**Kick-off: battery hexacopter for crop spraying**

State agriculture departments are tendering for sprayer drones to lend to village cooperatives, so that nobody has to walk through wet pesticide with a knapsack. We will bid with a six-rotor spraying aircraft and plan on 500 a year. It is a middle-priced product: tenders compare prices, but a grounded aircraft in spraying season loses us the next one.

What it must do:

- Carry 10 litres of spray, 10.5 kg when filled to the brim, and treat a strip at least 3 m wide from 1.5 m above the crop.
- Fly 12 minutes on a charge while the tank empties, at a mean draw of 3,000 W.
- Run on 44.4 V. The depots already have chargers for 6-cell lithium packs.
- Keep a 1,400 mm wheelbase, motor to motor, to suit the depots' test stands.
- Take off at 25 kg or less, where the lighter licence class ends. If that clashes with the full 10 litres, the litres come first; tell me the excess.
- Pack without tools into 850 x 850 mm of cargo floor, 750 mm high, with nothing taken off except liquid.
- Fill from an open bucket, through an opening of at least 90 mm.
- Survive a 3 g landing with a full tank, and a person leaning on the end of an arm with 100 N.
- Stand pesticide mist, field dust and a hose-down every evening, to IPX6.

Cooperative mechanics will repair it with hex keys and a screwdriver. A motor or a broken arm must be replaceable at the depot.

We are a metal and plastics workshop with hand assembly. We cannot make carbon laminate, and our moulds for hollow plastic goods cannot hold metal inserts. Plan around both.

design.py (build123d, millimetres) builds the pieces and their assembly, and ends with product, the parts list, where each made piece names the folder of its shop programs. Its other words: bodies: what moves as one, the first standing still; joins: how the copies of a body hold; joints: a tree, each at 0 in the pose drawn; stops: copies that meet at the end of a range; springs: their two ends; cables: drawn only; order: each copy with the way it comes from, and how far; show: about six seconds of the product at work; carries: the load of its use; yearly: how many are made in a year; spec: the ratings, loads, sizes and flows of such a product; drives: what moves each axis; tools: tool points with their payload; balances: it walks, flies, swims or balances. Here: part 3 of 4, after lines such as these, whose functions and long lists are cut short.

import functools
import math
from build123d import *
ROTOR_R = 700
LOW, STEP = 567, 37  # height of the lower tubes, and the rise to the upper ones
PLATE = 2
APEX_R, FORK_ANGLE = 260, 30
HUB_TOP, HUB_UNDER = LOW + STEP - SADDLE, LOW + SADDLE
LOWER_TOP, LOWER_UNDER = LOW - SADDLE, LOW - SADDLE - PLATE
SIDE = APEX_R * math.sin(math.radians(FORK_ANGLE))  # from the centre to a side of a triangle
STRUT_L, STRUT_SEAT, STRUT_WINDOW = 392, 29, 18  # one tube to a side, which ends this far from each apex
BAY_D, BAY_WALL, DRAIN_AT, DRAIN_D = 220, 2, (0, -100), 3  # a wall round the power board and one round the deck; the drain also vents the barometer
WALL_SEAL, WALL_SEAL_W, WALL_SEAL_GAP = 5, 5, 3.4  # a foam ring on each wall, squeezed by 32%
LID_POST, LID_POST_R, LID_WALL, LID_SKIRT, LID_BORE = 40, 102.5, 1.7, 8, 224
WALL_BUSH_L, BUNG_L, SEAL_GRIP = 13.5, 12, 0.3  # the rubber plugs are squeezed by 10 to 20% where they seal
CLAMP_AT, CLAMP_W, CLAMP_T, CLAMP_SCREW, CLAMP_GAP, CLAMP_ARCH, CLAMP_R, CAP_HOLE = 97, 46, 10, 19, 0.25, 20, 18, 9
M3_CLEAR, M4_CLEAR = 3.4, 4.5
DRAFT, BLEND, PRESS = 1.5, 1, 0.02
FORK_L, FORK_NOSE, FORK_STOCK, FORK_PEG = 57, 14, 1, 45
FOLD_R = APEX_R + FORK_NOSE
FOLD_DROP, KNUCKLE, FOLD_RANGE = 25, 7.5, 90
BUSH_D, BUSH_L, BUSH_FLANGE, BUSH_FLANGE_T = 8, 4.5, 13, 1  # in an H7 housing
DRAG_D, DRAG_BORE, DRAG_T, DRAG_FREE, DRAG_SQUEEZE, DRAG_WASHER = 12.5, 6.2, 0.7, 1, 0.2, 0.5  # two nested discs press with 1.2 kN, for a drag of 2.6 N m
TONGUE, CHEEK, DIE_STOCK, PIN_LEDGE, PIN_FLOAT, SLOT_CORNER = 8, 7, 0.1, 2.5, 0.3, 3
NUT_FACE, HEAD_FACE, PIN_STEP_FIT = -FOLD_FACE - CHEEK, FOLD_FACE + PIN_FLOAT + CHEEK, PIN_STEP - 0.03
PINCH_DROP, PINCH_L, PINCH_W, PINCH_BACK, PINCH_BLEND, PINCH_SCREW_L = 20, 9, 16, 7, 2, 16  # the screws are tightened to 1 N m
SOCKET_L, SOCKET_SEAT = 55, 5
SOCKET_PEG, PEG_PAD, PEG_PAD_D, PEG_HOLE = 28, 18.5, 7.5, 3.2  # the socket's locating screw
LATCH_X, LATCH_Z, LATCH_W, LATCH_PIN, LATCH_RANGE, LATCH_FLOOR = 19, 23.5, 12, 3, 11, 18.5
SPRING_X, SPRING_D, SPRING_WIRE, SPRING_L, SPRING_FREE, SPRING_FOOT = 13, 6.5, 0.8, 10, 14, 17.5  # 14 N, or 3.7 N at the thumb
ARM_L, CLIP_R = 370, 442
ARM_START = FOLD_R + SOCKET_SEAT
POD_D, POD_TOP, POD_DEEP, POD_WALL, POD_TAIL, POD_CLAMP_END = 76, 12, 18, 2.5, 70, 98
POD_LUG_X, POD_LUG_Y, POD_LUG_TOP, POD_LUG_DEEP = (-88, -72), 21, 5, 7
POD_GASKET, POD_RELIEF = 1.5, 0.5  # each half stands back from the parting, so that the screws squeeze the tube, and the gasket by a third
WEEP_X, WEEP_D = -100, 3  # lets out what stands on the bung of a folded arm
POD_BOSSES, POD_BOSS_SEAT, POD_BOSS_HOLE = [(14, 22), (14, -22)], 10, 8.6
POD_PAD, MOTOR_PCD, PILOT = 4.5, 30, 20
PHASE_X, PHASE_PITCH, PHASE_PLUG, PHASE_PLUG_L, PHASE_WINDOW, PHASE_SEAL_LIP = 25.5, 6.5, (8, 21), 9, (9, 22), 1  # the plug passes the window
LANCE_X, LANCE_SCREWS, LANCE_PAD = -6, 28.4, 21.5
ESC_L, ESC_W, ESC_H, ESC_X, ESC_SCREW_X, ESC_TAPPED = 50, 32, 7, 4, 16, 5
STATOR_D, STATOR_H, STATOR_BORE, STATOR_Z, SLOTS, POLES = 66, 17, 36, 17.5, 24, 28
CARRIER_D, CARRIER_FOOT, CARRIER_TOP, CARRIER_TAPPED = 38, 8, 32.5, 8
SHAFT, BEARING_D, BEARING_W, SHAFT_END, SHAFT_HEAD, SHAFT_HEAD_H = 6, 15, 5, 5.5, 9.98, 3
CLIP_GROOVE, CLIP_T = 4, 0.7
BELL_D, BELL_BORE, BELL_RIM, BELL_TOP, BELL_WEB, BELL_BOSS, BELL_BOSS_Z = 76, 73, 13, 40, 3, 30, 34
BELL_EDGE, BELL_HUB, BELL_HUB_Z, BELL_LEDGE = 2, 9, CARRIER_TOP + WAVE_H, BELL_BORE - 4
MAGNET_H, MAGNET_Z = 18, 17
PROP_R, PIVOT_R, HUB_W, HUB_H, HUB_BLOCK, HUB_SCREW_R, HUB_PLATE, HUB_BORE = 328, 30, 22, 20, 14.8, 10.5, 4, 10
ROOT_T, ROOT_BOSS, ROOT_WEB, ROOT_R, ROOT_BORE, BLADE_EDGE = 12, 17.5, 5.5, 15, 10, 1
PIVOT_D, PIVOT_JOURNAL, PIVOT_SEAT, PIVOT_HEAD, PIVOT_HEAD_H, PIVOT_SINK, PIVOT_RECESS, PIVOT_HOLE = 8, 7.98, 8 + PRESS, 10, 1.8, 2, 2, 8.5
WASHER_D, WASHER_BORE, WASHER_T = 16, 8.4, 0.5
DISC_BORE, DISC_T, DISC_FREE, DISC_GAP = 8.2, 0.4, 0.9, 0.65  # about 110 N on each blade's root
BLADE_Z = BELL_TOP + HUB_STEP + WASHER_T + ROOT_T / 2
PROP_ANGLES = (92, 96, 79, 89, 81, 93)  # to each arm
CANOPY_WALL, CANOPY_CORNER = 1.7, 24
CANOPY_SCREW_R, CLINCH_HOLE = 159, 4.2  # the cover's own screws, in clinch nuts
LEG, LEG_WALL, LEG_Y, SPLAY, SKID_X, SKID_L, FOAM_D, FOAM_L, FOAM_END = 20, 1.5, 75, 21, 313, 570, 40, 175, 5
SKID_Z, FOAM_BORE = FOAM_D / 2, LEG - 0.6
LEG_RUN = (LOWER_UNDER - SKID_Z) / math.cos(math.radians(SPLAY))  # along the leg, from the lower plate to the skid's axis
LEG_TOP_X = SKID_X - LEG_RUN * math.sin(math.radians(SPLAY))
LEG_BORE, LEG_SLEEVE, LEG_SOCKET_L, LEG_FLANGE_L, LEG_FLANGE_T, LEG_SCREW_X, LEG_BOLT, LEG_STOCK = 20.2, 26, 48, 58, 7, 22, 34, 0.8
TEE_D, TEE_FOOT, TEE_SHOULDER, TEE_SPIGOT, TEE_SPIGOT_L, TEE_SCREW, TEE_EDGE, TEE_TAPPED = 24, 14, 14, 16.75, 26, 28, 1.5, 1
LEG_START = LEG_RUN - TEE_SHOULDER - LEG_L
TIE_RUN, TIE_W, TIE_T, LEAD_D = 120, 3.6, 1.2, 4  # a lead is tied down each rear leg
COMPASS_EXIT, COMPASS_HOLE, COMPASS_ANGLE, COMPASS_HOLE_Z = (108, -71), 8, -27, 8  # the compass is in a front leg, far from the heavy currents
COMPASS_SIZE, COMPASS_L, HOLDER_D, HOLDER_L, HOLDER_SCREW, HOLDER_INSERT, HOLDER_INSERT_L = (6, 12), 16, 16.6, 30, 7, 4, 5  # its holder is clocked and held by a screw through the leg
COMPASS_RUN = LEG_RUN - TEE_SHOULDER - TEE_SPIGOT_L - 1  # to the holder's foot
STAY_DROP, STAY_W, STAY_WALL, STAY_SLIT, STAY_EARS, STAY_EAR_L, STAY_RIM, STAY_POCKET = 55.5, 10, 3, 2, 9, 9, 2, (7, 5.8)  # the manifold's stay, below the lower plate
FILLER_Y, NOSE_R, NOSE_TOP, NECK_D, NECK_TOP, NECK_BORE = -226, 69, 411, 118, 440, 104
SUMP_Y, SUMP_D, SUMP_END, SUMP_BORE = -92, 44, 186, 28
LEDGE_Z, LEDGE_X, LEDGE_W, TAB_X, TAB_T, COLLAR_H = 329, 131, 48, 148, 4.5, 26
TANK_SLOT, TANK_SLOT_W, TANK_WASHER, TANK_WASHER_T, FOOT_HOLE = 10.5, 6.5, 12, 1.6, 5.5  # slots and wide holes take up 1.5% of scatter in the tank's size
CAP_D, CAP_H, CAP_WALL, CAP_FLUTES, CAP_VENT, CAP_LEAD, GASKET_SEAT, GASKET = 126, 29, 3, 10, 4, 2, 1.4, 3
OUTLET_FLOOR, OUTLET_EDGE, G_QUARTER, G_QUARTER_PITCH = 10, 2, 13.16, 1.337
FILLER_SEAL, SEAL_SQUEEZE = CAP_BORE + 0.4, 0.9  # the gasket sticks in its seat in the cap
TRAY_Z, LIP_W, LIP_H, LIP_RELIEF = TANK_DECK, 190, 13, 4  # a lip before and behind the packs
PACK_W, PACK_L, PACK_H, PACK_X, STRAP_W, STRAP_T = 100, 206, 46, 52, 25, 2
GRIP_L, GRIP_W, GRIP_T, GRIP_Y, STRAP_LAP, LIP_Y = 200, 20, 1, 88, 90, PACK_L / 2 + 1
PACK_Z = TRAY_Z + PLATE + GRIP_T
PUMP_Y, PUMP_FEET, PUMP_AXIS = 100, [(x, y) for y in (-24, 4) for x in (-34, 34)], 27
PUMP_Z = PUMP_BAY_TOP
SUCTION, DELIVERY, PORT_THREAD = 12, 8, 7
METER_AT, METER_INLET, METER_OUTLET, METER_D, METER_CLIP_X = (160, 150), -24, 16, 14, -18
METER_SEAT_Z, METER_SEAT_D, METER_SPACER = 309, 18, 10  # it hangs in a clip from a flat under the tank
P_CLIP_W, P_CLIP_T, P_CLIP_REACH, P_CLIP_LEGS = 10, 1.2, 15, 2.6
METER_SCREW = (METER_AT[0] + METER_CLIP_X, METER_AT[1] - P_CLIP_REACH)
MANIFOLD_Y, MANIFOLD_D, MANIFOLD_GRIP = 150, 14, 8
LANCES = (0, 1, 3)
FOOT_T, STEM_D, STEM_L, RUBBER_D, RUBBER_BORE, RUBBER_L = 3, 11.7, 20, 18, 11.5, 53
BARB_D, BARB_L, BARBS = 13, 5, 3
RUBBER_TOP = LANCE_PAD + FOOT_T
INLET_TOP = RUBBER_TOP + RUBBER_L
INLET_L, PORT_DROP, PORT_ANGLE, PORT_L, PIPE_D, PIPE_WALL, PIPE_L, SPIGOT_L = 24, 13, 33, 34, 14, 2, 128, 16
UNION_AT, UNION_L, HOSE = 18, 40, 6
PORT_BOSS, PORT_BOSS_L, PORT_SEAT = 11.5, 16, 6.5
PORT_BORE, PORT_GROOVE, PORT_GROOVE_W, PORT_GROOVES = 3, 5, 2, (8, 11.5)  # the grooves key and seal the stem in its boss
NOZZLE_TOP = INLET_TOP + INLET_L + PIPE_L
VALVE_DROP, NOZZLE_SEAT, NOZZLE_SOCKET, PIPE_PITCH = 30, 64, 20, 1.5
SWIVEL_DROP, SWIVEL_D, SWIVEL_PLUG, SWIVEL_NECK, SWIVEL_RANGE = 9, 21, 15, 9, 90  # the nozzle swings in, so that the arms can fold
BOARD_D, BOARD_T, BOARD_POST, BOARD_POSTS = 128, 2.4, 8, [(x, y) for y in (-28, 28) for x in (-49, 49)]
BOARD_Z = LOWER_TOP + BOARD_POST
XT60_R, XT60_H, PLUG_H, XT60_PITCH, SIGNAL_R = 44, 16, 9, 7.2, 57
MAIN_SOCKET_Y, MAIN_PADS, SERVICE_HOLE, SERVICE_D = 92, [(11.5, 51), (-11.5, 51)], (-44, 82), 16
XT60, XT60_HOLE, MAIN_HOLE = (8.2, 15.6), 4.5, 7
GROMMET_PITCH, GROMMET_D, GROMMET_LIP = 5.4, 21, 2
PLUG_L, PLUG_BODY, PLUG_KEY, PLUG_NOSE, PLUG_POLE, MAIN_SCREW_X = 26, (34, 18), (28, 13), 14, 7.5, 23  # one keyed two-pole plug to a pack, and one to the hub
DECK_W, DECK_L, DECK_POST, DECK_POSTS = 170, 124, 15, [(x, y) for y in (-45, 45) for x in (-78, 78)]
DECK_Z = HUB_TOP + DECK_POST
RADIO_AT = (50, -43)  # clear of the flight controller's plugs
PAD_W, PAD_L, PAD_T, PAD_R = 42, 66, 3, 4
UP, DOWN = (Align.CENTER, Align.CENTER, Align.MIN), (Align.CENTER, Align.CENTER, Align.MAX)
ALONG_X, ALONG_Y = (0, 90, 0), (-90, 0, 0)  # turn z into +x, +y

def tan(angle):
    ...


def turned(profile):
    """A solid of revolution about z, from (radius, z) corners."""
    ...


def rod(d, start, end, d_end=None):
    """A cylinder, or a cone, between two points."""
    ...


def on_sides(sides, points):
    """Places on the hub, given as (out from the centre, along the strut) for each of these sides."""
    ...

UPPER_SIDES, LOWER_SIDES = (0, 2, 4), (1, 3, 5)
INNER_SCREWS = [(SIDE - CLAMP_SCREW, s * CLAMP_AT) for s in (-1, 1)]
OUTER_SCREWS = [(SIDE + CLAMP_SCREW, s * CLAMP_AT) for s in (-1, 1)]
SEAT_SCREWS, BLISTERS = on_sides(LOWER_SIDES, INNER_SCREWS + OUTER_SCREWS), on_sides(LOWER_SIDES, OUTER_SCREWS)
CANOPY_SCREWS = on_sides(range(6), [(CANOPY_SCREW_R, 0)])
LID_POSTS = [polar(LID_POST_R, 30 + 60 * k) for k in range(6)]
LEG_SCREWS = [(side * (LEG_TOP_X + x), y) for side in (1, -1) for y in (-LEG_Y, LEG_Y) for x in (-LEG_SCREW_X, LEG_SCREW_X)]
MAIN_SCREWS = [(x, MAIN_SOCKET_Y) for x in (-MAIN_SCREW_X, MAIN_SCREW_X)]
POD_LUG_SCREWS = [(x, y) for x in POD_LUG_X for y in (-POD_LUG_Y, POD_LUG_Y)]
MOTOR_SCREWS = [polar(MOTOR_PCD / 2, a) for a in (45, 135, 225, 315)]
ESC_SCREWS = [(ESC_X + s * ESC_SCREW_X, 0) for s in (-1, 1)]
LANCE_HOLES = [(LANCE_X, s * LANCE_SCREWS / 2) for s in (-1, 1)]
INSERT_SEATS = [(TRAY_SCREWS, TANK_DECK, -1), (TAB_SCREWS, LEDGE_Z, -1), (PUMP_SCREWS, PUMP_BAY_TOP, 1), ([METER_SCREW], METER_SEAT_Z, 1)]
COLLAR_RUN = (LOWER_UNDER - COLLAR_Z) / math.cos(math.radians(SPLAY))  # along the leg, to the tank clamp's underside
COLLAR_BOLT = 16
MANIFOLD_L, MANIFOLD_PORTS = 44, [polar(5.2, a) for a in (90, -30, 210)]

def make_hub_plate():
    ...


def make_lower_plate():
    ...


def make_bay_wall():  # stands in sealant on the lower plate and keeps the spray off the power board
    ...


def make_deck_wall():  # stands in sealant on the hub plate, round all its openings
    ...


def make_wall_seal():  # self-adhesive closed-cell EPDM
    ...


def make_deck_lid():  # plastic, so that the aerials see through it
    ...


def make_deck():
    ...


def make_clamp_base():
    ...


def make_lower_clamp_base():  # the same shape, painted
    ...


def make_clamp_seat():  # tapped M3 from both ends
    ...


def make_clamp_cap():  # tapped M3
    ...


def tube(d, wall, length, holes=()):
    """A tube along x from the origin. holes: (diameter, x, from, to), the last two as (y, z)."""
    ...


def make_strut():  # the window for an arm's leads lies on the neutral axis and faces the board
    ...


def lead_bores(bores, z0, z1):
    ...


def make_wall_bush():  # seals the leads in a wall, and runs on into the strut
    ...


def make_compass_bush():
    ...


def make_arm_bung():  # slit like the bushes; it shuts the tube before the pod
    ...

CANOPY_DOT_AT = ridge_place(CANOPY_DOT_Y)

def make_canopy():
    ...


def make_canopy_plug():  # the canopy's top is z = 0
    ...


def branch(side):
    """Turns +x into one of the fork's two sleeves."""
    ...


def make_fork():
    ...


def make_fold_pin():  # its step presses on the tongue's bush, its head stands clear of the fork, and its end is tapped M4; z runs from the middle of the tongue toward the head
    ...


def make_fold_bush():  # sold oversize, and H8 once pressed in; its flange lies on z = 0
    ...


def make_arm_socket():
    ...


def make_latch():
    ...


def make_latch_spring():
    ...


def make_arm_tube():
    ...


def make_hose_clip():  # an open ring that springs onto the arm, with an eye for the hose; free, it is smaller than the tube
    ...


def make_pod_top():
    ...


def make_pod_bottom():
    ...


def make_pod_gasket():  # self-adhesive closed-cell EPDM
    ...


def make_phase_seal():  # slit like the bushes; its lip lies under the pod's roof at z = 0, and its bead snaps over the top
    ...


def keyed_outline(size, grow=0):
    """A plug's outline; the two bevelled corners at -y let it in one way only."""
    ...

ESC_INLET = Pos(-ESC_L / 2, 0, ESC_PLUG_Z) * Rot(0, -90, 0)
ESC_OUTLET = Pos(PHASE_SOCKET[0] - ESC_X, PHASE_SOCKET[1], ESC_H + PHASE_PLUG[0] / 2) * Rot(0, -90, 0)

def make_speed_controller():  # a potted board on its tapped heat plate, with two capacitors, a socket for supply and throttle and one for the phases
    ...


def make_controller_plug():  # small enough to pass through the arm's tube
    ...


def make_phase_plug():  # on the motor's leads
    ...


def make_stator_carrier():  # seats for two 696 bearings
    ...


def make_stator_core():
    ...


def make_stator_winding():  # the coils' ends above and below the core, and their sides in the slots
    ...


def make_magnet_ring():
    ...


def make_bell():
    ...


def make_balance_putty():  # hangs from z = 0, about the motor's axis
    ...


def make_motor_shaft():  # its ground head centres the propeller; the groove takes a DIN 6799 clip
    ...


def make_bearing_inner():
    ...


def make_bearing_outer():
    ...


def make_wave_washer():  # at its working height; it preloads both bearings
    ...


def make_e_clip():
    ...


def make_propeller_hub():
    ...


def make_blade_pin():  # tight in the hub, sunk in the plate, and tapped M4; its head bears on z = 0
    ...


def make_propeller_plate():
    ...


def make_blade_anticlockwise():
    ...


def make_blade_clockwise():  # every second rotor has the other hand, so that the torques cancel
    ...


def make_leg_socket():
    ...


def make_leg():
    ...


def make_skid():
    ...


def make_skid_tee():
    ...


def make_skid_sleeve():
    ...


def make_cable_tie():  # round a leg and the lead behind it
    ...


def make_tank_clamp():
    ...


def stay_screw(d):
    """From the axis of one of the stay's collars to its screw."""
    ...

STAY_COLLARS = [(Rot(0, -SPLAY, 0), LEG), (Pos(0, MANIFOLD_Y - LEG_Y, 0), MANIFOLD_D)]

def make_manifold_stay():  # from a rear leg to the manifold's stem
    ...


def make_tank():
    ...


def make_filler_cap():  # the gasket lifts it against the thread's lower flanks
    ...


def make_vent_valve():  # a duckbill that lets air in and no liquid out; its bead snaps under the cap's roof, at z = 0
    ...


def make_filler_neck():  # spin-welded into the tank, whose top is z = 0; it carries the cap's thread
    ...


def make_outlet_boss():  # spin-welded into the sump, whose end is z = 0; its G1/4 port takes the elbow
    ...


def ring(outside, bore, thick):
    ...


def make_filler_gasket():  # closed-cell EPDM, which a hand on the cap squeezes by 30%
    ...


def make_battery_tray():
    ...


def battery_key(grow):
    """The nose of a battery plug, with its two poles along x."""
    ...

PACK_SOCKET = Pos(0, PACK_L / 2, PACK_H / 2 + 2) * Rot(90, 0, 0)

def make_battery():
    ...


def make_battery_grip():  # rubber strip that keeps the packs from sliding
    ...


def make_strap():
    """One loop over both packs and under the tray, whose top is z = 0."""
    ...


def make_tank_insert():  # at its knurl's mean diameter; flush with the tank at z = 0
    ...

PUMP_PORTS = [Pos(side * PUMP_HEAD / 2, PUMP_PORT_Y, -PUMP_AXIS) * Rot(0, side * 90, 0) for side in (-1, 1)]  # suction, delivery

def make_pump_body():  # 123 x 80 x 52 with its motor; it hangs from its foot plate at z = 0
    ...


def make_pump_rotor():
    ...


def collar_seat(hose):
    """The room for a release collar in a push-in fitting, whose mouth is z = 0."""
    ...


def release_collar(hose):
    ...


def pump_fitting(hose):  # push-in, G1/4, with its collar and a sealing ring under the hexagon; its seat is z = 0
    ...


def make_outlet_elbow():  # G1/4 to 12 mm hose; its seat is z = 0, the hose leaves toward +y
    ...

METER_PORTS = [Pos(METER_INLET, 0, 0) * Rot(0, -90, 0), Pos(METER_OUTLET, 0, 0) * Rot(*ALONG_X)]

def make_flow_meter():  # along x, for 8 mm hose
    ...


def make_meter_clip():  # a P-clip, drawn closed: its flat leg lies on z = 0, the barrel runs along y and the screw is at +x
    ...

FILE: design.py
def make_manifold():  # 8 mm hose in from below, three of 6 mm out above
    with BuildPart() as manifold:
        add(turned([(4.1, 0), (MANIFOLD_D / 2, 0), (MANIFOLD_D / 2, 16), (10, 21), (10, MANIFOLD_L), (0, MANIFOLD_L), (0, 27), (7, 27), (7, 23), (4.1, 19)]))
        with Locations(*[(x, y, MANIFOLD_L) for x, y in MANIFOLD_PORTS]):
            Cylinder(HOSE / 2 + 0.1, 18, align=DOWN, mode=Mode.SUBTRACT)
        add(Rot(180, 0, 0) * collar_seat(DELIVERY), mode=Mode.SUBTRACT)
    return manifold.part


# ---------------------------------------------------------------- lance

def barbed_stem():
    """Stands on z = 0; its barbs hold the rubber sleeve."""
    r, barb = STEM_D / 2, BARB_D / 2
    feet = [STEM_L - n * BARB_L for n in range(BARBS, 0, -1)]
    return turned([(0, -1), (r, -1), *[corner for z in feet for corner in ((r, z), (barb, z + 0.1))], (r - 0.45, STEM_L), (0, STEM_L)])


def foot_cores():
    """The hollow of the stem, and the screw holes."""
    return [rod(7.6, (0, 0, 0), (0, 0, -STEM_L - FOOT_T / 2), 6.9), *[rod(M3_CLEAR + 0.1, (0, y, 0), (0, y, -FOOT_T), M3_CLEAR) for _, y in LANCE_HOLES]]


def make_lance_foot():
    with BuildPart() as foot:
        with BuildSketch():
            SlotCenterToCenter(LANCE_SCREWS, 10, rotation=90)
            Circle(RUBBER_D / 2)
        extrude(amount=-FOOT_T - 1)
        for side in (1, -1):
            split(bisect_by=Plane((0, 0, -FOOT_T), z_dir=(-side * tan(1), 0, 1)))
        add(Pos(0, 0, -FOOT_T) * Rot(180, 0, 0) * barbed_stem())
        add(foot_cores(), mode=Mode.SUBTRACT)
    return foot.part


def make_lance_sleeve():  # rubber: the lance gives way when it strikes something
    return ring(RUBBER_D, RUBBER_BORE, RUBBER_L)


PORT_WAY = Vector(-1, 0, 0).rotate(Axis.Y, PORT_ANGLE)
PORT_ROOT = Vector(0, 0, -PORT_DROP)


def inlet_cores():
    """The hollow of the upper stem, and the way down to the pipe."""
    return rod(7.4, (0, 0, STEM_L), (0, 0, -2), 6.7), rod(6.4, (0, 0, -INLET_L - SPIGOT_L), (0, 0, -5), 5.6)


def stem_profile(bore):
    r, groove = HOSE / 2, PORT_GROOVE / 2
    grooves = [corner for z in PORT_GROOVES for corner in ((r, z), (groove, z), (groove, z + PORT_GROOVE_W), (r, z + PORT_GROOVE_W))]
    return [(bore / 2, PORT_SEAT), (r, PORT_SEAT), *grooves, (r, PORT_L - 0.4), (r - 0.4, PORT_L), (bore / 2, PORT_L)]


def port_insert():
    """The stem on its mandrel, as it lies in the mould."""
    return Plane(PORT_ROOT, z_dir=PORT_WAY) * turned(stem_profile(0))


def inlet_moulding():
    spigot = PIPE_D / 2 - PIPE_WALL - 0.125
    with BuildPart() as inlet:
        add(barbed_stem())
        add(turned([(0, 0), (STEM_D / 2, 0), (PIPE_D / 2, -0.1), (PIPE_D / 2, 0.1 - INLET_L), (spigot, -INLET_L),
                    (spigot, 0.6 - INLET_L - SPIGOT_L), (spigot - 0.4, -INLET_L - SPIGOT_L), (0, -INLET_L - SPIGOT_L)]))
        add(rod(PORT_BOSS, PORT_ROOT, PORT_ROOT + PORT_WAY * PORT_BOSS_L))
        add([*inlet_cores(), port_insert()], mode=Mode.SUBTRACT)
    return inlet.part


def make_lance_inlet():
    with BuildPart() as inlet:
        add(inlet_moulding())
        add(rod(PORT_BORE, PORT_ROOT, PORT_ROOT + PORT_WAY * PORT_SEAT), mode=Mode.SUBTRACT)
    return inlet.part


def make_inlet_stem():  # the union's grab ring bites it; moulded in, as no slide draws at this slant
    return turned(stem_profile(PORT_BORE))


def make_lance_pipe():  # M14 x 1.5 for the nozzle
    return tube(PIPE_D, PIPE_WALL, PIPE_L)


def make_union():
    half = [(2, 16), (HOSE / 2 - 2 * PRESS, 16), (HOSE / 2 - 2 * PRESS, 7), (4, 7), (4, 2.5), (5.4, 2.5), (6, 3.1), (6, 16), (5, 18)]
    return turned([*half, *[(r, UNION_L - z) for r, z in reversed(half)]])


def make_union_collar():
    return turned([(HOSE / 2 + 0.1, 0), (5.5, 0), (5.5, 2.5), (4 + PRESS, 2.5), (4 + PRESS, 7), (HOSE / 2 + 0.1, 7)])


SWIVEL = Pos(0, 0, -SWIVEL_DROP)


def make_nozzle_socket():  # the swivel's fixed part; the pipe ends on z = 0
    r = SWIVEL_NECK / 2
    with BuildPart() as socket:
        add(turned([(0, -SWIVEL_DROP), (9, -SWIVEL_DROP), (9, NOZZLE_SOCKET), (0, NOZZLE_SOCKET)]))
        with Locations(SWIVEL):
            Cylinder(SWIVEL_D / 2, SWIVEL_D, rotation=ALONG_Y)
            Cylinder(SWIVEL_PLUG / 2, SWIVEL_D, rotation=ALONG_Y, mode=Mode.SUBTRACT)
        with BuildSketch(Plane.XZ):  # the window in which the neck swings
            with Locations((r, r - SWIVEL_DROP)):
                Rectangle(SWIVEL_D, SWIVEL_D, align=Align.MAX)
        extrude(amount=r + 0.1, both=True, mode=Mode.SUBTRACT)
        add([rod(PIPE_D, (0, 0, 0), (0, 0, NOZZLE_SOCKET)), rod(5, (0, 0, -SWIVEL_DROP), (0, 0, 0))], mode=Mode.SUBTRACT)
    return socket.part


def make_nozzle_body():  # swung in, its plug shuts the pipe; the diaphragm valve on its side stops drips
    r, shank = SWIVEL_NECK / 2, -SWIVEL_DROP - SWIVEL_D / 2 - 0.5
    with BuildPart() as body:
        with Locations(SWIVEL):
            Cylinder(SWIVEL_PLUG / 2 - 0.03, SWIVEL_D, rotation=ALONG_Y)
        add(turned([(0, -SWIVEL_DROP), (r, -SWIVEL_DROP), (r, shank), (7.5, shank), (7.5, -50), (13, -54), (13, -NOZZLE_SEAT), (8, -NOZZLE_SEAT), (8, -NOZZLE_SEAT - 9), (0, -NOZZLE_SEAT - 9)]))
        add(Pos(0, 0, -VALVE_DROP) * Rot(*ALONG_X) * turned([(0, 4), (6.5, 4), (6.5, 11), (13, 13), (13, 27), (11, 30), (7.5, 30), (7.5, 43), (6, 46), (0, 46)]))
        with Locations(Location((13, 0, -VALVE_DROP), ALONG_X)):
            with PolarLocations(13, 6):
                Box(3, 3, 14, align=UP)
        add(rod(5, (0, 0, 0), (0, 0, -NOZZLE_SEAT - 9)), mode=Mode.SUBTRACT)
    return body.part


def make_nozzle_cap():  # quarter-turn cap with a 110 degree flat-fan tip
    with BuildPart() as cap:
        add(turned([(3, -9), (8 - PRESS, -9), (8 - PRESS, 0), (13.5, 0), (13.5, -15), (10, -20), (4.5, -20), (4.5, -25), (3, -28), (0.6, -28), (0.6, -24), (3, -22)]))
        with BuildSketch(Plane.YZ):  # pointed wings, which guard the tip
            Polygon((10.5, 0), (10.5, -19), (15, -25), (18.5, -15), (18.5, 0), align=None)
            mirror(about=Plane.YZ)
        extrude(amount=2, both=True)
    return cap.part


# ---------------------------------------------------------------- electrics

def make_power_board():
    with BuildPart() as board:
        with BuildSketch():
            Circle(BOARD_D / 2)
            with Locations(*BOARD_POSTS):
                Circle(1.6, mode=Mode.SUBTRACT)
            with Locations(*MAIN_PADS):
                Circle(MAIN_HOLE / 2, mode=Mode.SUBTRACT)
            with PolarLocations(XT60_R, 6):
                with GridLocations(0, XT60_PITCH, 1, 2):
                    Circle(XT60_HOLE / 2, mode=Mode.SUBTRACT)
        extrude(amount=BOARD_T)
    return board.part


def make_arm_power_socket():  # XT60, keyed by its bevelled end
    with BuildPart() as socket:
        extrude(keyed_outline(XT60), XT60_H)
        extrude(Pos(0, 0, XT60_H - 7) * keyed_outline(XT60, -1.6), 7, mode=Mode.SUBTRACT)
        with GridLocations(0, XT60_PITCH, 1, 2):
            Cylinder(XT60_HOLE / 2 - 0.1, BOARD_T + 1.5, align=DOWN)
    return socket.part


def make_arm_power_plug():
    with BuildPart() as plug:
        extrude(keyed_outline(XT60), PLUG_H)
        extrude(keyed_outline(XT60, 2 * PRESS - 1.6), -7)
    return plug.part


def make_main_socket():  # its flange lies on the lower plate, at z = 0
    with BuildPart() as socket:
        with BuildSketch():
            RectangleRounded(2 * MAIN_SCREW_X + 8, PLUG_BODY[1] + 3, 4)
            with GridLocations(2 * MAIN_SCREW_X, 0, 2, 1):  # M3
                Circle(1.5, mode=Mode.SUBTRACT)
        extrude(amount=6)
        with BuildSketch():
            RectangleRounded(*PLUG_BODY, 3)
        extrude(amount=PLUG_NOSE, both=True)
        extrude(battery_key(0), -PLUG_NOSE, mode=Mode.SUBTRACT)
    return socket.part


def make_main_plug():
    with BuildPart() as plug:
        with BuildSketch():
            RectangleRounded(*PLUG_BODY, 3)
        extrude(amount=-PLUG_L)
        extrude(battery_key(2 * PRESS), PLUG_NOSE)
    return plug.part


def make_pack_plug():  # the same housing, without the anti-spark resistor
    return make_main_plug()


def module(width, length, height):
    """A cased unit with a row of sockets at each end."""
    with BuildPart() as case:
        with BuildSketch():
            RectangleRounded(width, length, 4)
        extrude(amount=height)
        chamfer(case.edges().group_by(Axis.Z)[-1], 1.2)
        with Locations((0, -length / 2, height / 2), (0, length / 2, height / 2)):
            Box(width - 10, 6, 5, mode=Mode.SUBTRACT)
    return case.part


def make_satellite_receiver():
    return turned([(0, 0), (24, 0), (24, 9), (20, 13), (0, 14)])


def make_compass():  # a potted board, keyed by its bevelled end
    with BuildPart() as compass:
        extrude(keyed_outline(COMPASS_SIZE), COMPASS_L)
    return compass.part


def make_compass_holder():  # the insert for its screw is at -x
    with BuildPart() as holder:
        Cylinder(HOLDER_D / 2, HOLDER_L, align=UP)
        chamfer(holder.edges().filter_by(GeomType.CIRCLE), 0.8)
        extrude(Pos(0, 0, HOLDER_L) * keyed_outline(COMPASS_SIZE, 0.2), -COMPASS_L, mode=Mode.SUBTRACT)
        add(rod(HOLDER_INSERT, (-HOLDER_D, 0, HOLDER_SCREW), (0, 0, HOLDER_SCREW)), mode=Mode.SUBTRACT)
    return holder.part


def make_compass_insert():  # heat-set, M3
    return turned([(1.5, 0), (HOLDER_INSERT / 2, 0), (HOLDER_INSERT / 2, -HOLDER_INSERT_L), (1.5, -HOLDER_INSERT_L)])


def make_damping_pad():
    with BuildPart() as pad:
        with BuildSketch():
            RectangleRounded(PAD_W, PAD_L, PAD_R)
        extrude(amount=PAD_T)
    return pad.part


def make_grommet():  # slit to its two bores, which grip the leads; the plate's top is z = 0
    with BuildPart() as grommet:
        with Locations((0, 0, GROMMET_LIP / 2), (0, 0, -PLATE - GROMMET_LIP / 2)):
            Cylinder(GROMMET_D / 2, GROMMET_LIP)
        fillet(grommet.edges(), 0.4 * GROMMET_LIP)
        Cylinder(SERVICE_D / 2 + 2 * SEAL_GRIP, PLATE, align=DOWN)
        add(lead_bores([(LEAD_D, side * GROMMET_PITCH / 2) for side in (-1, 1)], -PLATE - GROMMET_LIP, GROMMET_LIP), mode=Mode.SUBTRACT)
    return grommet.part


# ---------------------------------------------------------------- standard parts

@functools.cache
def cap_screw(d, length):  # ISO 4762
    head, key = {3: (5.5, 2.5), 4: (7, 3)}[d]
    with BuildPart() as screw:
        add(turned([(0, -length), (d * 0.38, -length), (d / 2, d * 0.12 - length), (d / 2, 0), (head / 2, 0), (head / 2, d * 0.9), (head * 0.45, d), (0, d)]))
        with BuildSketch(Plane.XY.offset(d)):
            RegularPolygon(key / 2, 6, major_radius=False)
        extrude(amount=-d * 0.55, mode=Mode.SUBTRACT)
    return screw.part


@functools.cache
def button_screw(d, length):  # ISO 7380
    r, k, key = d * 0.95, d * 0.55, {3: 2, 4: 2.5}[d]
    with BuildPart() as screw:
        add(turned([(0, -length), (d * 0.38, -length), (d / 2, d * 0.12 - length), (d / 2, 0), (r, 0), (r, k * 0.15), (r * 0.8, k * 0.6), (r * 0.45, k), (0, k)]))
        with BuildSketch(Plane.XY.offset(k)):
            RegularPolygon(key / 2, 6, major_radius=False)
        extrude(amount=-k * 0.65, mode=Mode.SUBTRACT)
    return screw.part


def flanged_screw(length):  # ISO 7380-2, M3
    with BuildPart() as screw:
        add([button_screw(3, length), ring(6.9, 3, 0.7)])
    return screw.part


def clinch_nut():  # M3; its shank reaches down into the plate
    return turned([(1.5, -0.9), (CLINCH_HOLE / 2, -0.9), (CLINCH_HOLE / 2, 0), (3.15, 0), (3.15, 1.5), (1.5, 1.5)])


def disc_spring(d, bore, thick, free):  # DIN 2093, unloaded
    return turned([(d / 2, 0), (d / 2, thick), (bore / 2, free), (bore / 2, free - thick)])

def lock_nut(d):  # ISO 10511
    flats, body, height = {3: (5.5, 2.4, 4), 4: (7, 3.2, 5)}[d]
    with BuildPart() as nut:
        with BuildSketch():
            RegularPolygon(flats / 2, 6, major_radius=False)
        extrude(amount=body)
        Cylinder(flats * 0.46, height, align=UP)
        Cylinder(d / 2, height, align=UP, mode=Mode.SUBTRACT)
    return nut.part


def standoff(length):  # M3, 5.5 across flats
    with BuildPart() as post:
        Cylinder(0.59 * 5.5, length, align=UP)
        chamfer(post.edges().filter_by(GeomType.CIRCLE), 0.08 * 5.5)
        with BuildSketch():
            RegularPolygon(5.5 / 2, 6, major_radius=False, rotation=30)
        extrude(amount=length, mode=Mode.INTERSECT)
        Cylinder(1.5, length, align=UP, mode=Mode.SUBTRACT)
    return post.part


def dowel(d, length):  # ISO 8734
    r, c = d / 2, d / 10
    return turned([(0, 0), (r - c, 0), (r, c), (r, length - c), (r - c, length), (0, length)])


# ---------------------------------------------------------------- where things stand

FLIP = Rot(180, 0, 0)
ARMS = [Rot(0, 0, 60 * k) * Pos(0, 0, LOW + STEP * (k % 2)) for k in range(6)]
SIDES = [Rot(0, 0, 60 * j) * Pos(SIDE, 0, LOW + STEP * (1 - j % 2)) for j in range(6)]
FORKS = [arm * Pos(APEX_R, 0, 0) for arm in ARMS]
SOCKETS = [arm * Pos(FOLD_R, 0, 0) for arm in ARMS]
PODS = [arm * Pos(ROTOR_R, 0, 0) for arm in ARMS]
ROTORS = [pod * Rot(0, 0, angle) for pod, angle in zip(PODS, PROP_ANGLES)]
PIVOTS = [[rotor * Rot(0, 0, a) * Pos(PIVOT_R, 0, BLADE_Z) for a in (0, 180)] for rotor in ROTORS]
CLAMPS = {j: [SIDES[j] * Pos(0, s * CLAMP_AT, 0) for s in (-1, 1)] for j in range(6)}
GEARS = [Rot(0, 0, a) for a in (0, 180)]
LEG_TOPS = [gear * Pos(LEG_TOP_X, y, LOWER_UNDER) for gear in GEARS for y in (-LEG_Y, LEG_Y)]
LEGS = [top * Rot(0, -SPLAY, 0) for top in LEG_TOPS]  # z runs up the leg
SKIDS = [gear * Pos(SKID_X, 0, SKID_Z) * Rot(0, -SPLAY, 0) for gear in GEARS]
LANCE_AXES = [PODS[k] * Pos(LANCE_X, 0, 0) for k in LANCES]
PORTS = [lance * Pos(0, 0, -INLET_TOP - PORT_DROP) * Rot(0, PORT_ANGLE - 90, 0) for lance in LANCE_AXES]
NOZZLES = [lance * Pos(0, 0, -NOZZLE_TOP) for lance in LANCE_AXES]
HINGES = [socket * Pos(0, 0, -FOLD_DROP) for socket in SOCKETS]
CONTROLLERS = [pod * Pos(ESC_X, 0, POD_WALL - POD_DEEP) for pod in PODS]
OUTLET, FILLER = Pos(0, SUMP_Y, SUMP_END), Pos(0, FILLER_Y, NECK_TOP + GASKET - SEAL_SQUEEZE)
PUMP = Pos(0, PUMP_Y, PUMP_Z) * Rot(0, 0, 90)
METER_CLIP = Plane((*METER_SCREW, METER_SEAT_Z - METER_SPACER), x_dir=(0, -1, 0), z_dir=(0, 0, -1)).location  # at its screw
METER = Pos(*METER_AT, METER_SEAT_Z - METER_SPACER - METER_D / 2 - P_CLIP_T + 0.1)
PACKS = [Pos(x, 0, PACK_Z) for x in (PACK_X, -PACK_X)]
PACK_PLUGS = [pack * PACK_SOCKET for pack in PACKS]
MAIN_PLUG = Pos(0, MAIN_SOCKET_Y, LOWER_TOP - PLUG_NOSE)
COMPASS = LEGS[0] * Pos(0, 0, -COMPASS_RUN)
TIES = [LEGS[1] * Pos(0, 0, -TIE_RUN), LEGS[2] * Pos(0, 0, -TIE_RUN) * FLIP]
STAY = LEG_TOPS[1] * Pos(STAY_DROP * tan(SPLAY), 0, -STAY_DROP)
STAY_SCREWS = [STAY * place * Pos(stay_screw(d), 0, 0) * turn for (place, d), turn in zip(STAY_COLLARS, (FLIP, Location()))]  # heads outward
MANIFOLD = STAY * STAY_COLLARS[1][0] * Pos(0, 0, -MANIFOLD_GRIP)
WALL_BUSHES = [side * Pos(BAY_D / 2 - BAY_WALL - SIDE - 0.3, 0, 0) * Rot(0, -90, 0) for side in SIDES]
COMPASS_BUSH = Rot(0, 0, COMPASS_ANGLE) * Pos(BAY_D / 2 - BAY_WALL - 0.1, 0, LOWER_TOP + COMPASS_HOLE_Z) * Rot(0, -90, 0)
BUNG_X, LID_Z = WEEP_X + WEEP_D / 2, HUB_TOP + LID_POST
XT60S = [Rot(0, 0, 60 * (k + 1)) * Pos(XT60_R, 0, BOARD_Z + BOARD_T) for k in range(6)]
CONTROLLER, POWER_MODULE = Pos(0, 2, DECK_Z + PLATE + PAD_T), Pos(-52, 0, DECK_Z + PLATE)
SATELLITE, RADIO = Pos(54, 0, DECK_Z + PLATE), Pos(*RADIO_AT, DECK_Z + PLATE) * Rot(0, 0, 90)
INSERTS = [Plane((x, y, z), z_dir=(0, 0, -way)).location for places, z, way in INSERT_SEATS for x, y in places]


def at(places, z):
    return [Pos(x, y, z) for x, y in places]


if __name__ == "__main__":
    fork, socket, strut, latch, spring = make_fork(), make_arm_socket(), make_strut(), make_latch(), make_latch_spring()
    base, lower_base, seat, cap, arm_tube, clip = make_clamp_base(), make_lower_clamp_base(), make_clamp_seat(), make_clamp_cap(), make_arm_tube(), make_hose_clip()
    pod_top, pod_bottom, esc, carrier, core, winding = make_pod_top(), make_pod_bottom(), make_speed_controller(), make_stator_carrier(), make_stator_core(), make_stator_winding()
    bell, magnets, shaft, inner, outer, e_clip = make_bell(), make_magnet_ring(), make_motor_shaft(), make_bearing_inner(), make_bearing_outer(), make_e_clip()
    hub, hub_plate, blade_a, blade_c = make_propeller_hub(), make_propeller_plate(), make_blade_anticlockwise(), make_blade_clockwise()
    wall_seal, wall_bush, tie, grip, pack_plug = make_wall_seal(), make_wall_bush(), make_cable_tie(), make_battery_grip(), make_pack_plug()
    leg_socket, leg, skid, tee, foam, tank_clamp = make_leg_socket(), make_leg(), make_skid(), make_skid_tee(), make_skid_sleeve(), make_tank_clamp()
    foot, rubber, inlet, pipe, nozzle, tip = make_lance_foot(), make_lance_sleeve(), make_lance_inlet(), make_lance_pipe(), make_nozzle_body(), make_nozzle_cap()
    stem, union, collar, insert, pack, nut = make_inlet_stem(), make_union(), make_union_collar(), make_tank_insert(), make_battery(), lock_nut(4)
    xt60_socket, xt60_plug, board_post, deck_post = make_arm_power_socket(), make_arm_power_plug(), standoff(BOARD_POST), standoff(DECK_POST)
    fold_pin, latch_pin, bush, fold_screw = make_fold_pin(), dowel(LATCH_PIN, 20), make_fold_bush(), button_screw(4, 8)
    fold_washer, fold_spring = ring(BUSH_FLANGE, DRAG_BORE, DRAG_WASHER), disc_spring(DRAG_D, DRAG_BORE, DRAG_T, DRAG_FREE)
    controller_plug, phase_plug, wave_washer, nozzle_socket = make_controller_plug(), make_phase_plug(), make_wave_washer(), make_nozzle_socket()
    blade_pin, blade_bush = make_blade_pin(), ring(ROOT_BORE + 2 * PRESS, PIVOT_D + 0.01, ROOT_T)  # the bush is sold oversize
    washer, blade_spring = ring(WASHER_D, WASHER_BORE, WASHER_T), disc_spring(WASHER_D, DISC_BORE, DISC_T, DISC_FREE)
    pod_gasket, phase_seal, bung, putty, hose_collar = make_pod_gasket(), make_phase_seal(), make_arm_bung(), make_balance_putty(), release_collar(DELIVERY)
    cover_screw, cover_nut, lid_post, stay_nut, tank_washer = flanged_screw(6), clinch_nut(), standoff(LID_POST), lock_nut(3), ring(TANK_WASHER, 4.3, TANK_WASHER_T)
    tank_seats = [p * Pos(0, 0, grip_) for p, grip_ in zip(INSERTS, [PLATE] * 4 + [TAB_T] * 4 + [PLATE] * 4 + [METER_SPACER + P_CLIP_LEGS])]
    tank_heads = [p * Pos(0, 0, TANK_WASHER_T) for p in tank_seats]
    back_up, back_down, to_y = Rot(90, 0, 0), Rot(-90, 0, 0), Rot(*ALONG_Y)
    bearing_places = [pod * Pos(0, 0, z) for pod in PODS for z in (CARRIER_FOOT, CARRIER_TOP - BEARING_W)]
    assembly = Compound(children=[
        Pos(0, 0, HUB_UNDER) * make_hub_plate(),  # Hub plate-1
        Pos(0, 0, LOWER_UNDER) * make_lower_plate(),  # Lower plate-1
        Pos(0, 0, LOWER_TOP) * make_bay_wall(),  # Bay wall-1
        Pos(0, 0, HUB_TOP) * make_deck_wall(),  # Deck wall-1
        *[Pos(0, 0, z - WALL_SEAL) * wall_seal for z in (HUB_UNDER, LID_Z)],  # Wall seal
        Pos(0, 0, LID_Z) * make_deck_lid(),  # Deck lid-1
        *[p * lid_post for p in at(LID_POSTS, HUB_TOP)],  # Lid post
        *[p * FLIP * button_screw(3, 8) for p in at(LID_POSTS, HUB_UNDER)],  # Lid post screw
        *[p * cover_screw for p in at(LID_POSTS, LID_Z + LID_WALL)],  # Lid screw
        Pos(0, 0, HUB_TOP) * make_canopy(),  # Canopy-1
        Pos(0, 0, HUB_TOP) * CANOPY_DOT_AT * make_canopy_plug(),  # Canopy plug-1
        *[p * cover_screw for p in at(CANOPY_SCREWS, HUB_TOP + CANOPY_WALL)],  # Canopy screw
        *[p * FLIP * cover_nut for p in at(CANOPY_SCREWS, HUB_UNDER)],  # Canopy nut
        *[c * back_down * base for j in UPPER_SIDES for c in CLAMPS[j]],  # Clamp base
        *[c * back_down * lower_base for j in LOWER_SIDES for c in CLAMPS[j]],  # Lower clamp base
        *[c * back_up * cap for j in UPPER_SIDES for c in CLAMPS[j]],  # Clamp cap
        *[c * back_up * seat for j in LOWER_SIDES for c in CLAMPS[j]],  # Clamp seat
        *[p * button_screw(3, 8) for p in at(SEAT_SCREWS, HUB_TOP)],  # Seat screw
        *[p * FLIP * button_screw(3, 25) for p in at(on_sides(UPPER_SIDES, INNER_SCREWS + OUTER_SCREWS), HUB_UNDER) + at(on_sides(LOWER_SIDES, INNER_SCREWS + OUTER_SCREWS), LOWER_UNDER)],  # Clamp screw
        *[s * Rot(0, 0, 90) * Pos(-STRUT_L / 2, 0, 0) * strut for s in SIDES],  # Strut
        *[p * wall_bush for p in WALL_BUSHES],  # Wall bush
        COMPASS_BUSH * make_compass_bush(),  # Compass bush-1
        *[f * fork for f in FORKS],  # Fork
        *[f * branch(s) * Pos(FORK_L - PINCH_BACK, PINCH_W / 2, -PINCH_DROP) * to_y * cap_screw(3, PINCH_SCREW_L) for f in FORKS for s in (1, -1)],  # Fork screw
        *[f * branch(s) * Pos(FORK_PEG, 0, PEG_PAD) * button_screw(3, 5) for f in FORKS for s in (1, -1)],  # Strut screw
        *[h * to_y * fold_pin for h in HINGES],  # Fold pin
        *[h * back_up * Pos(0, 0, -NUT_FACE) * fold_washer for h in HINGES],  # Fold washer
        *[h * back_up * Pos(0, 0, DRAG_WASHER + n * DRAG_T - NUT_FACE) * fold_spring for h in HINGES for n in range(2)],  # Fold spring
        *[h * back_up * Pos(0, 0, DRAG_WASHER + DRAG_T + DRAG_FREE - DRAG_SQUEEZE - NUT_FACE) * tank_washer for h in HINGES],  # Fold cap washer
        *[h * back_up * Pos(0, 0, DRAG_WASHER + DRAG_T + DRAG_FREE - DRAG_SQUEEZE + TANK_WASHER_T - NUT_FACE) * fold_screw for h in HINGES],  # Fold screw
        *[h * turn * Pos(0, 0, TONGUE / 2) * bush for h in HINGES for turn in (to_y, back_up)],  # Fold bush
        *[s * socket for s in SOCKETS],  # Arm socket
        *[s * Pos(SOCKET_L - PINCH_BACK, PINCH_W / 2, -PINCH_DROP) * to_y * cap_screw(3, PINCH_SCREW_L) for s in SOCKETS],  # Socket screw
        *[s * Pos(SOCKET_PEG, PEG_PAD, 0) * to_y * button_screw(3, 5) for s in SOCKETS],  # Locating screw
        *[s * Pos(LATCH_X, 0, LATCH_Z) * back_up * latch for s in SOCKETS],  # Latch
        *[s * Pos(LATCH_X, -10, LATCH_Z) * to_y * latch_pin for s in SOCKETS],  # Latch pin
        *[s * Pos(LATCH_X + SPRING_X, 0, SPRING_FOOT + 0.1) * spring for s in SOCKETS],  # Latch spring
        *[a * Pos(ARM_START, 0, 0) * arm_tube for a in ARMS],  # Arm tube
        *[p * Pos(BUNG_X, 0, 0) * Rot(*ALONG_X) * bung for p in PODS],  # Arm bung
        *[ARMS[k] * Pos(CLIP_R, 0, 0) * Plane.YZ.location * clip for k in LANCES],  # Hose clip
        *[p * pod_top for p in PODS],  # Pod top
        *[p * FLIP * pod_bottom for p in PODS],  # Pod bottom
        *[p * Pos(0, 0, -POD_RELIEF) * pod_gasket for p in PODS],  # Pod gasket
        *[p * q * cap_screw(3, 12) for p in PODS for q in at(POD_LUG_SCREWS, POD_LUG_TOP)],  # Pod clamp screw
        *[p * q * FLIP * cap_screw(3, 16) for p in PODS for q in at(POD_BOSSES, -POD_BOSS_SEAT)],  # Pod screw
        *[c * esc for c in CONTROLLERS],  # Speed controller
        *[p * q * FLIP * button_screw(3, 6) for p in PODS for q in at(ESC_SCREWS, -POD_DEEP)],  # Controller screw
        *[c * ESC_INLET * controller_plug for c in CONTROLLERS],  # Controller plug
        *[c * ESC_OUTLET * phase_plug for c in CONTROLLERS],  # Phase plug
        *[p * Pos(PHASE_X, 0, POD_TOP - POD_WALL) * phase_seal for p in PODS],  # Phase seal
        *[p * carrier for p in PODS],  # Stator carrier
        *[p * q * FLIP * cap_screw(4, 10) for p in PODS for q in at(MOTOR_SCREWS, POD_TOP - POD_PAD)],  # Motor screw
        *[p * Pos(0, 0, STATOR_Z) * core for p in PODS],  # Stator core
        *[p * Pos(0, 0, STATOR_Z) * winding for p in PODS],  # Stator winding
        *[p * outer for p in bearing_places],  # Bearing outer ring
        *[p * inner for p in bearing_places],  # Bearing inner ring
        *[r * Pos(0, 0, CARRIER_TOP) * wave_washer for r in ROTORS],  # Wave washer
        *[r * bell for r in ROTORS],  # Motor bell
        *[r * Pos(0, 0, MAGNET_Z) * magnets for r in ROTORS],  # Magnet ring
        *[r * p * putty for r in ROTORS for p in (Pos(0, 0, MAGNET_Z), Rot(0, 0, 180) * Pos((BELL_LEDGE - BELL_BORE) / 2 - 0.1, 0, BELL_TOP - BELL_WEB))],  # Balance putty
        *[r * shaft for r in ROTORS],  # Motor shaft
        *[p * Pos(0, 0, CARRIER_FOOT - CLIP_T) * e_clip for p in PODS],  # Shaft clip
        *[r * Pos(0, 0, BELL_TOP) * hub for r in ROTORS],  # Propeller hub
        *[r * Pos(0, 0, BELL_TOP + HUB_H) * hub_plate for r in ROTORS],  # Propeller plate
        *[r * Pos(s * HUB_SCREW_R, 0, BELL_TOP + HUB_H + HUB_PLATE) * button_screw(4, 30) for r in ROTORS for s in (1, -1)],  # Propeller screw
        *[r * Pos(s * PIVOT_R, 0, BELL_TOP + PIVOT_SINK) * blade_pin for r in ROTORS for s in (1, -1)],  # Blade pin
        *[r * Pos(s * PIVOT_R, 0, BELL_TOP + HUB_H + HUB_PLATE) * button_screw(4, 8) for r in ROTORS for s in (1, -1)],  # Blade screw
        *[p * Pos(0, 0, -ROOT_T / 2) * blade_bush for pair in PIVOTS for p in pair],  # Blade bush
        *[p * Pos(0, 0, ROOT_T / 2 + WASHER_T) * blade_spring for pair in PIVOTS for p in pair],  # Disc spring
        *[p * Pos(0, 0, z) * washer for pair in PIVOTS for p in pair for z in (-ROOT_T / 2 - WASHER_T, ROOT_T / 2)],  # Blade washer
        *[p * blade_a for pair in PIVOTS[0::2] for p in pair],  # Blade anticlockwise
        *[p * blade_c for pair in PIVOTS[1::2] for p in pair],  # Blade clockwise
        *[t * leg_socket for t in LEG_TOPS],  # Leg socket
        *[p * button_screw(4, 8) for p in at(LEG_SCREWS, LOWER_TOP)],  # Leg socket screw
        *[l * Pos(0, 0, -LEG_START) * Rot(*ALONG_X) * leg for l in LEGS],  # Leg
        *[l * Pos(0, 0, -run) * Rot(0, 0, 180 * (1 - i % 2)) * Pos(0, half, 0) * to_y * cap_screw(4, 35) for run, half in ((LEG_BOLT, LEG_SLEEVE / 2), (COLLAR_RUN - COLLAR_BOLT, LEG_SLEEVE / 2 + 0.6)) for i, l in enumerate(LEGS)],  # Leg bolt
        *[l * Pos(0, 0, -run) * Rot(0, 0, 180 * (i % 2)) * Pos(0, half, 0) * to_y * Rot(0, 0, 30) * nut for run, half in ((LEG_BOLT, LEG_SLEEVE / 2), (COLLAR_RUN - COLLAR_BOLT, LEG_SLEEVE / 2 + 0.6)) for i, l in enumerate(LEGS)],  # Leg nut
        *[l * Pos(0, 0, -LEG_RUN) * tee for l in LEGS],  # Skid tee
        *[l * Pos(0, 0, -LEG_RUN) * p * button_screw(3, 6) for l in LEGS for p in (Pos(0, 0, -TEE_FOOT) * FLIP, Pos(-LEG / 2, 0, TEE_SCREW) * Rot(0, -90, 0))],  # Tee screw
        *[s * Rot(0, 0, 90) * Pos(-SKID_L / 2, 0, 0) * skid for s in SKIDS],  # Skid
        *[s * Rot(a, 0, 0) * Pos(0, 0, SKID_L / 2 + FOAM_END - FOAM_L) * foam for s in SKIDS for a in (90, -90)],  # Skid sleeve
        *[l * Pos(0, 0, -COLLAR_RUN) * tank_clamp for l in LEGS],  # Tank clamp
        *[p * tie for p in TIES],  # Cable tie
        make_tank(),  # Tank-1
        *[p * insert for p in INSERTS],  # Tank insert
        *[p * tank_washer for p in tank_seats],  # Tank washer
        *[p * button_screw(4, 10) for p in tank_heads[:4] + tank_heads[8:12]],  # Tank screw
        *[p * button_screw(4, 12) for p in tank_heads[4:8]],  # Tank clamp screw
        Pos(0, FILLER_Y, NOSE_TOP) * make_filler_neck(),  # Filler neck-1
        FILLER * make_filler_cap(),  # Filler cap-1
        FILLER * Pos(0, 0, -GASKET) * make_filler_gasket(),  # Filler gasket-1
        FILLER * make_vent_valve(),  # Vent valve-1
        OUTLET * make_outlet_boss(),  # Outlet boss-1
        OUTLET * Pos(0, 0, -OUTLET_FLOOR) * make_outlet_elbow(),  # Outlet elbow-1
        PUMP * make_pump_body(),  # Pump body-1
        PUMP * make_pump_rotor(),  # Pump rotor-1
        PUMP * PUMP_PORTS[0] * pump_fitting(SUCTION),  # Suction fitting-1
        PUMP * PUMP_PORTS[1] * pump_fitting(DELIVERY),  # Delivery fitting-1
        METER * make_flow_meter(),  # Flow meter-1
        *[METER * port * hose_collar for port in METER_PORTS],  # Meter collar
        METER_CLIP * Pos(-P_CLIP_REACH, 0, 0) * make_meter_clip(),  # Meter clip-1
        INSERTS[12] * ring(8, 4.3, METER_SPACER),  # Meter spacer-1
        tank_heads[12] * button_screw(4, 20),  # Meter screw-1
        MANIFOLD * make_manifold(),  # Manifold-1
        MANIFOLD * FLIP * hose_collar,  # Manifold collar-1
        STAY * make_manifold_stay(),  # Manifold stay-1
        *[p * to_y * Pos(0, 0, STAY_EARS / 2) * cap_screw(3, 14) for p in STAY_SCREWS],  # Stay screw
        *[p * back_up * Pos(0, 0, STAY_EARS / 2) * stay_nut for p in STAY_SCREWS],  # Stay nut
        Pos(0, 0, TRAY_Z) * make_battery_tray(),  # Battery tray-1
        *[Pos(0, y, TRAY_Z + PLATE) * Rot(0, 0, 90) * grip for y in (-GRIP_Y, GRIP_Y)],  # Battery grip
        *[p * pack for p in PACKS],  # Battery
        *[p * pack_plug for p in PACK_PLUGS],  # Pack plug
        Pos(0, 0, TRAY_Z + PLATE) * make_strap(),  # Battery strap-1
        *[l * Pos(0, 0, -LANCE_PAD) * foot for l in LANCE_AXES],  # Lance foot
        *[PODS[k] * q * FLIP * cap_screw(3, 8) for k in LANCES for q in at(LANCE_HOLES, -RUBBER_TOP)],  # Lance screw
        *[l * Pos(0, 0, -INLET_TOP) * rubber for l in LANCE_AXES],  # Lance sleeve
        *[l * Pos(0, 0, -INLET_TOP) * inlet for l in LANCE_AXES],  # Lance inlet
        *[l * Pos(0, 0, -INLET_TOP - INLET_L) * Rot(*ALONG_X) * pipe for l in LANCE_AXES],  # Lance pipe
        *[p * stem for p in PORTS],  # Inlet stem
        *[p * Pos(0, 0, UNION_AT) * union for p in PORTS],  # Hose union
        *[p * end * collar for p in PORTS for end in (Pos(0, 0, UNION_AT), Pos(0, 0, UNION_AT + UNION_L) * FLIP)],  # Union collar
        *[n * nozzle_socket for n in NOZZLES],  # Nozzle socket
        *[n * nozzle for n in NOZZLES],  # Nozzle body
        *[n * Pos(0, 0, -NOZZLE_SEAT) * tip for n in NOZZLES],  # Nozzle cap
        Pos(0, 0, BOARD_Z) * make_power_board(),  # Power board-1
        *[p * board_post for p in at(BOARD_POSTS, LOWER_TOP)],  # Board post
        *[p * button_screw(3, 6) for p in at(BOARD_POSTS, BOARD_Z + BOARD_T) + [q * FLIP for q in at(BOARD_POSTS, LOWER_UNDER)]],  # Board screw
        *[p * xt60_socket for p in XT60S],  # Arm power socket
        *[p * Pos(0, 0, XT60_H) * xt60_plug for p in XT60S],  # Arm power plug
        Pos(0, MAIN_SOCKET_Y, LOWER_TOP) * make_main_socket(),  # Main socket-1
        MAIN_PLUG * make_main_plug(),  # Main plug-1
        *[p * FLIP * button_screw(3, 8) for p in at(MAIN_SCREWS, LOWER_UNDER)],  # Main socket screw
        Pos(*SERVICE_HOLE, LOWER_TOP) * make_grommet(),  # Grommet-1
        Pos(0, 0, DECK_Z) * make_deck(),  # Deck-1
        *[p * deck_post for p in at(DECK_POSTS, HUB_TOP)],  # Deck post
        *[p * button_screw(3, 8) for p in at(DECK_POSTS, DECK_Z + PLATE) + [q * FLIP for q in at(DECK_POSTS, HUB_UNDER)]],  # Deck screw
        CONTROLLER * Pos(0, 0, -PAD_T) * make_damping_pad(),  # Damping pad-1
        CONTROLLER * module(46, 72, 17),  # Flight controller-1
        POWER_MODULE * module(32, 46, 14),  # Power module-1
        RADIO * module(22, 44, 11),  # Radio receiver-1
        SATELLITE * make_satellite_receiver(),  # Satellite receiver-1
        COMPASS * make_compass_holder(),  # Compass holder-1
        COMPASS * Pos(0, 0, HOLDER_L - COMPASS_L) * make_compass(),  # Compass-1
        COMPASS * Pos(0.3 - HOLDER_D / 2, 0, HOLDER_SCREW) * Rot(0, -90, 0) * make_compass_insert(),  # Compass insert-1
        COMPASS * Pos(-LEG / 2, 0, HOLDER_SCREW) * Rot(0, -90, 0) * button_screw(3, 8),  # Compass screw-1
    ])


# ---------------------------------------------------------------- product

def copies(name, *numbers):
    return [f"{name}-{n}" for n in numbers]


def of(name, k, count=1):
    """The copies of a piece on arm, side or leg k, which has this many."""
    return copies(name, *range(k * count + 1, (k + 1) * count + 1))


def every(name, count):
    return of(name, 0, count)


def point(place, x=0, y=0, z=0):
    return [round(v, 3) for v in (place * Pos(x, y, z)).position]


def way(place, x=0, y=0, z=0):
    return [round(v, 5) for v in ((place * Pos(x, y, z)).position - place.position).normalized()]


def put(what, direction=None, travel=30, **more):
    return {"put": what, **({"from": direction, "travel": travel} if direction else {}), **more}


def made(name, material, finish, **more):
    return {name: {"folder": name.lower().replace(" ", "_"), "material": material, "finish": finish, **more}}


def bought(name, what, material, finish, grams, **more):
    return {name: {"bought": what, "material": material, "finish": finish, "grams": grams, **more}}


def thread(male, d, pitch, start, end):
    return {"male": male, "d": d, "pitch": pitch, "from": list(start), "to": list(end)}


ABOVE, BELOW, WORLD = [0, 0, 1], [0, 0, -1], Location()
ALLOY, STRONG, CAST, NYLON = "aluminium 6061-T6", "aluminium 7075-T6", "aluminium A380", "PA6-GF30"
CARBON, GRAPHITE, BLACK, MILKY = "#2b2b2d paint", "#3a3a3c paint", "#141414 plastic", "#e4e1e2 plastic"
BEARING, STATOR, PUMP_UNIT = "BEARING 696 sealed 2RS", "wound outrunner stator 66 x 17, 24 slots, 180 KV, 61 V, class H", "brushless motor 48 V 60 W with diaphragm pump head 5 l/min, 3.5 bar, controller and foot plate"

UNION, NOZZLE = "push-in straight union, 6 mm tube, 10 bar", "spray nozzle on a 90 degree friction swivel (torque hinge, 0.5 N m), with anti-drip valve, screen and 110 degree flat-fan tip, M14 x 1.5 inlet with seal"
METER_UNIT, BRANCH = "inline Hall flow meter 5 V, 0.3 to 6 l/min, 8 mm push-in", "push-in reducing branch, 8 mm to three of 6 mm, 10 bar"
SCREWS = {"Lid post screw": "ISO7380 M3x8", "Seat screw": "ISO7380 M3x8", "Clamp screw": "ISO7380 M3x25", "Blade screw": "ISO7380 M4x8",
          "Fork screw": f"ISO4762 M3x{PINCH_SCREW_L}", "Socket screw": f"ISO4762 M3x{PINCH_SCREW_L}", "Locating screw": "ISO7380 M3x5", "Pod clamp screw": "ISO4762 M3x12", "Pod screw": "ISO4762 M3x16",
          "Motor screw": "ISO4762 M4x10", "Propeller screw": "ISO7380 M4x30", "Leg socket screw": "ISO7380 M4x8",
          "Tee screw": "ISO7380 M3x6", "Tank screw": "ISO7380 M4x10", "Lance screw": "ISO4762 M3x8", "Board screw": "ISO7380 M3x6", "Main socket screw": "ISO7380 M3x8",
          "Deck screw": "ISO7380 M3x8", "Strut screw": "ISO7380 M3x5", "Tank clamp screw": "ISO7380 M4x12", "Controller screw": "ISO7380 M3x6", "Meter screw": "ISO7380 M4x20", "Fold screw": "ISO7380 M4x8"}
BOLTS = {"Leg bolt": "ISO4762 M4x35", "Leg nut": "ISO10511 M4", "Stay screw": "ISO4762 M3x14", "Stay nut": "ISO10511 M3"}

pieces = {
    **made("Hub plate", ALLOY, CARBON), **made("Lower plate", ALLOY, CARBON), **made("Deck", ALLOY, CARBON), **made("Canopy", "ASA", "#ff4612 plastic"),
    **made("Clamp base", ALLOY, "aluminium"), **made("Clamp cap", ALLOY, "aluminium"), **made("Clamp seat", ALLOY, GRAPHITE), **made("Lower clamp base", ALLOY, GRAPHITE),
    **made("Strut", ALLOY, CARBON), **made("Bay wall", "PVC", "#2b2b2d plastic"), **made("Arm tube", ALLOY, CARBON), **made("Hose clip", NYLON, BLACK, flexible=True),
    **made("Deck wall", "PVC", "#2b2b2d plastic"), **made("Deck lid", "ASA", "#2b2b2d plastic"), **made("Wall seal", "foam", "black rubber"), **made("Pod gasket", "foam", "black rubber"),
    **{name: made(name, "rubber EPDM", "black rubber")[name] for name in ("Wall bush", "Arm bung", "Phase seal")},
    **made("Compass holder", "PA12", BLACK), **made("Manifold stay", "PA12", BLACK),
    **made("Fork", "aluminium A356", GRAPHITE),  # sized for the alloy as cast, without a temper
    **made("Blade pin", "stainless steel 420", "stainless steel"),
    **made("Fold pin", "stainless steel 420", "stainless steel"),
    **made("Arm socket", CAST, GRAPHITE), **made("Latch", STRONG, GRAPHITE), **made("Latch spring", "stainless steel 304", "stainless steel"),
    **made("Pod top", CAST, GRAPHITE), **made("Pod bottom", CAST, GRAPHITE), **made("Stator carrier", ALLOY, "aluminium"), **made("Motor bell", ALLOY, "#444447 paint"),
    **made("Motor shaft", "stainless steel 420", "stainless steel"), **made("Propeller hub", STRONG, "black paint"), **made("Propeller plate", ALLOY, "black paint"),
    **made("Blade anticlockwise", NYLON, BLACK), **made("Blade clockwise", NYLON, BLACK),
    **made("Leg socket", CAST, GRAPHITE), **made("Leg", ALLOY, GRAPHITE), **made("Skid", ALLOY, CARBON), **made("Skid tee", ALLOY, "aluminium"),
    **made("Skid sleeve", "foam", "#5f5c50 plastic"), **made("Tank clamp", NYLON, "#2e2e30 plastic"),
    **made("Tank", "HDPE", MILKY), **made("Outlet boss", "HDPE", MILKY),
    **made("Filler neck", "HDPE", MILKY), **made("Filler cap", "PP", "#38383a plastic"),
    **made("Filler gasket", "foam", "black rubber"), **made("Battery tray", "aluminium 5052-H32", "black paint"), **made("Battery grip", "rubber EPDM", "black rubber"),
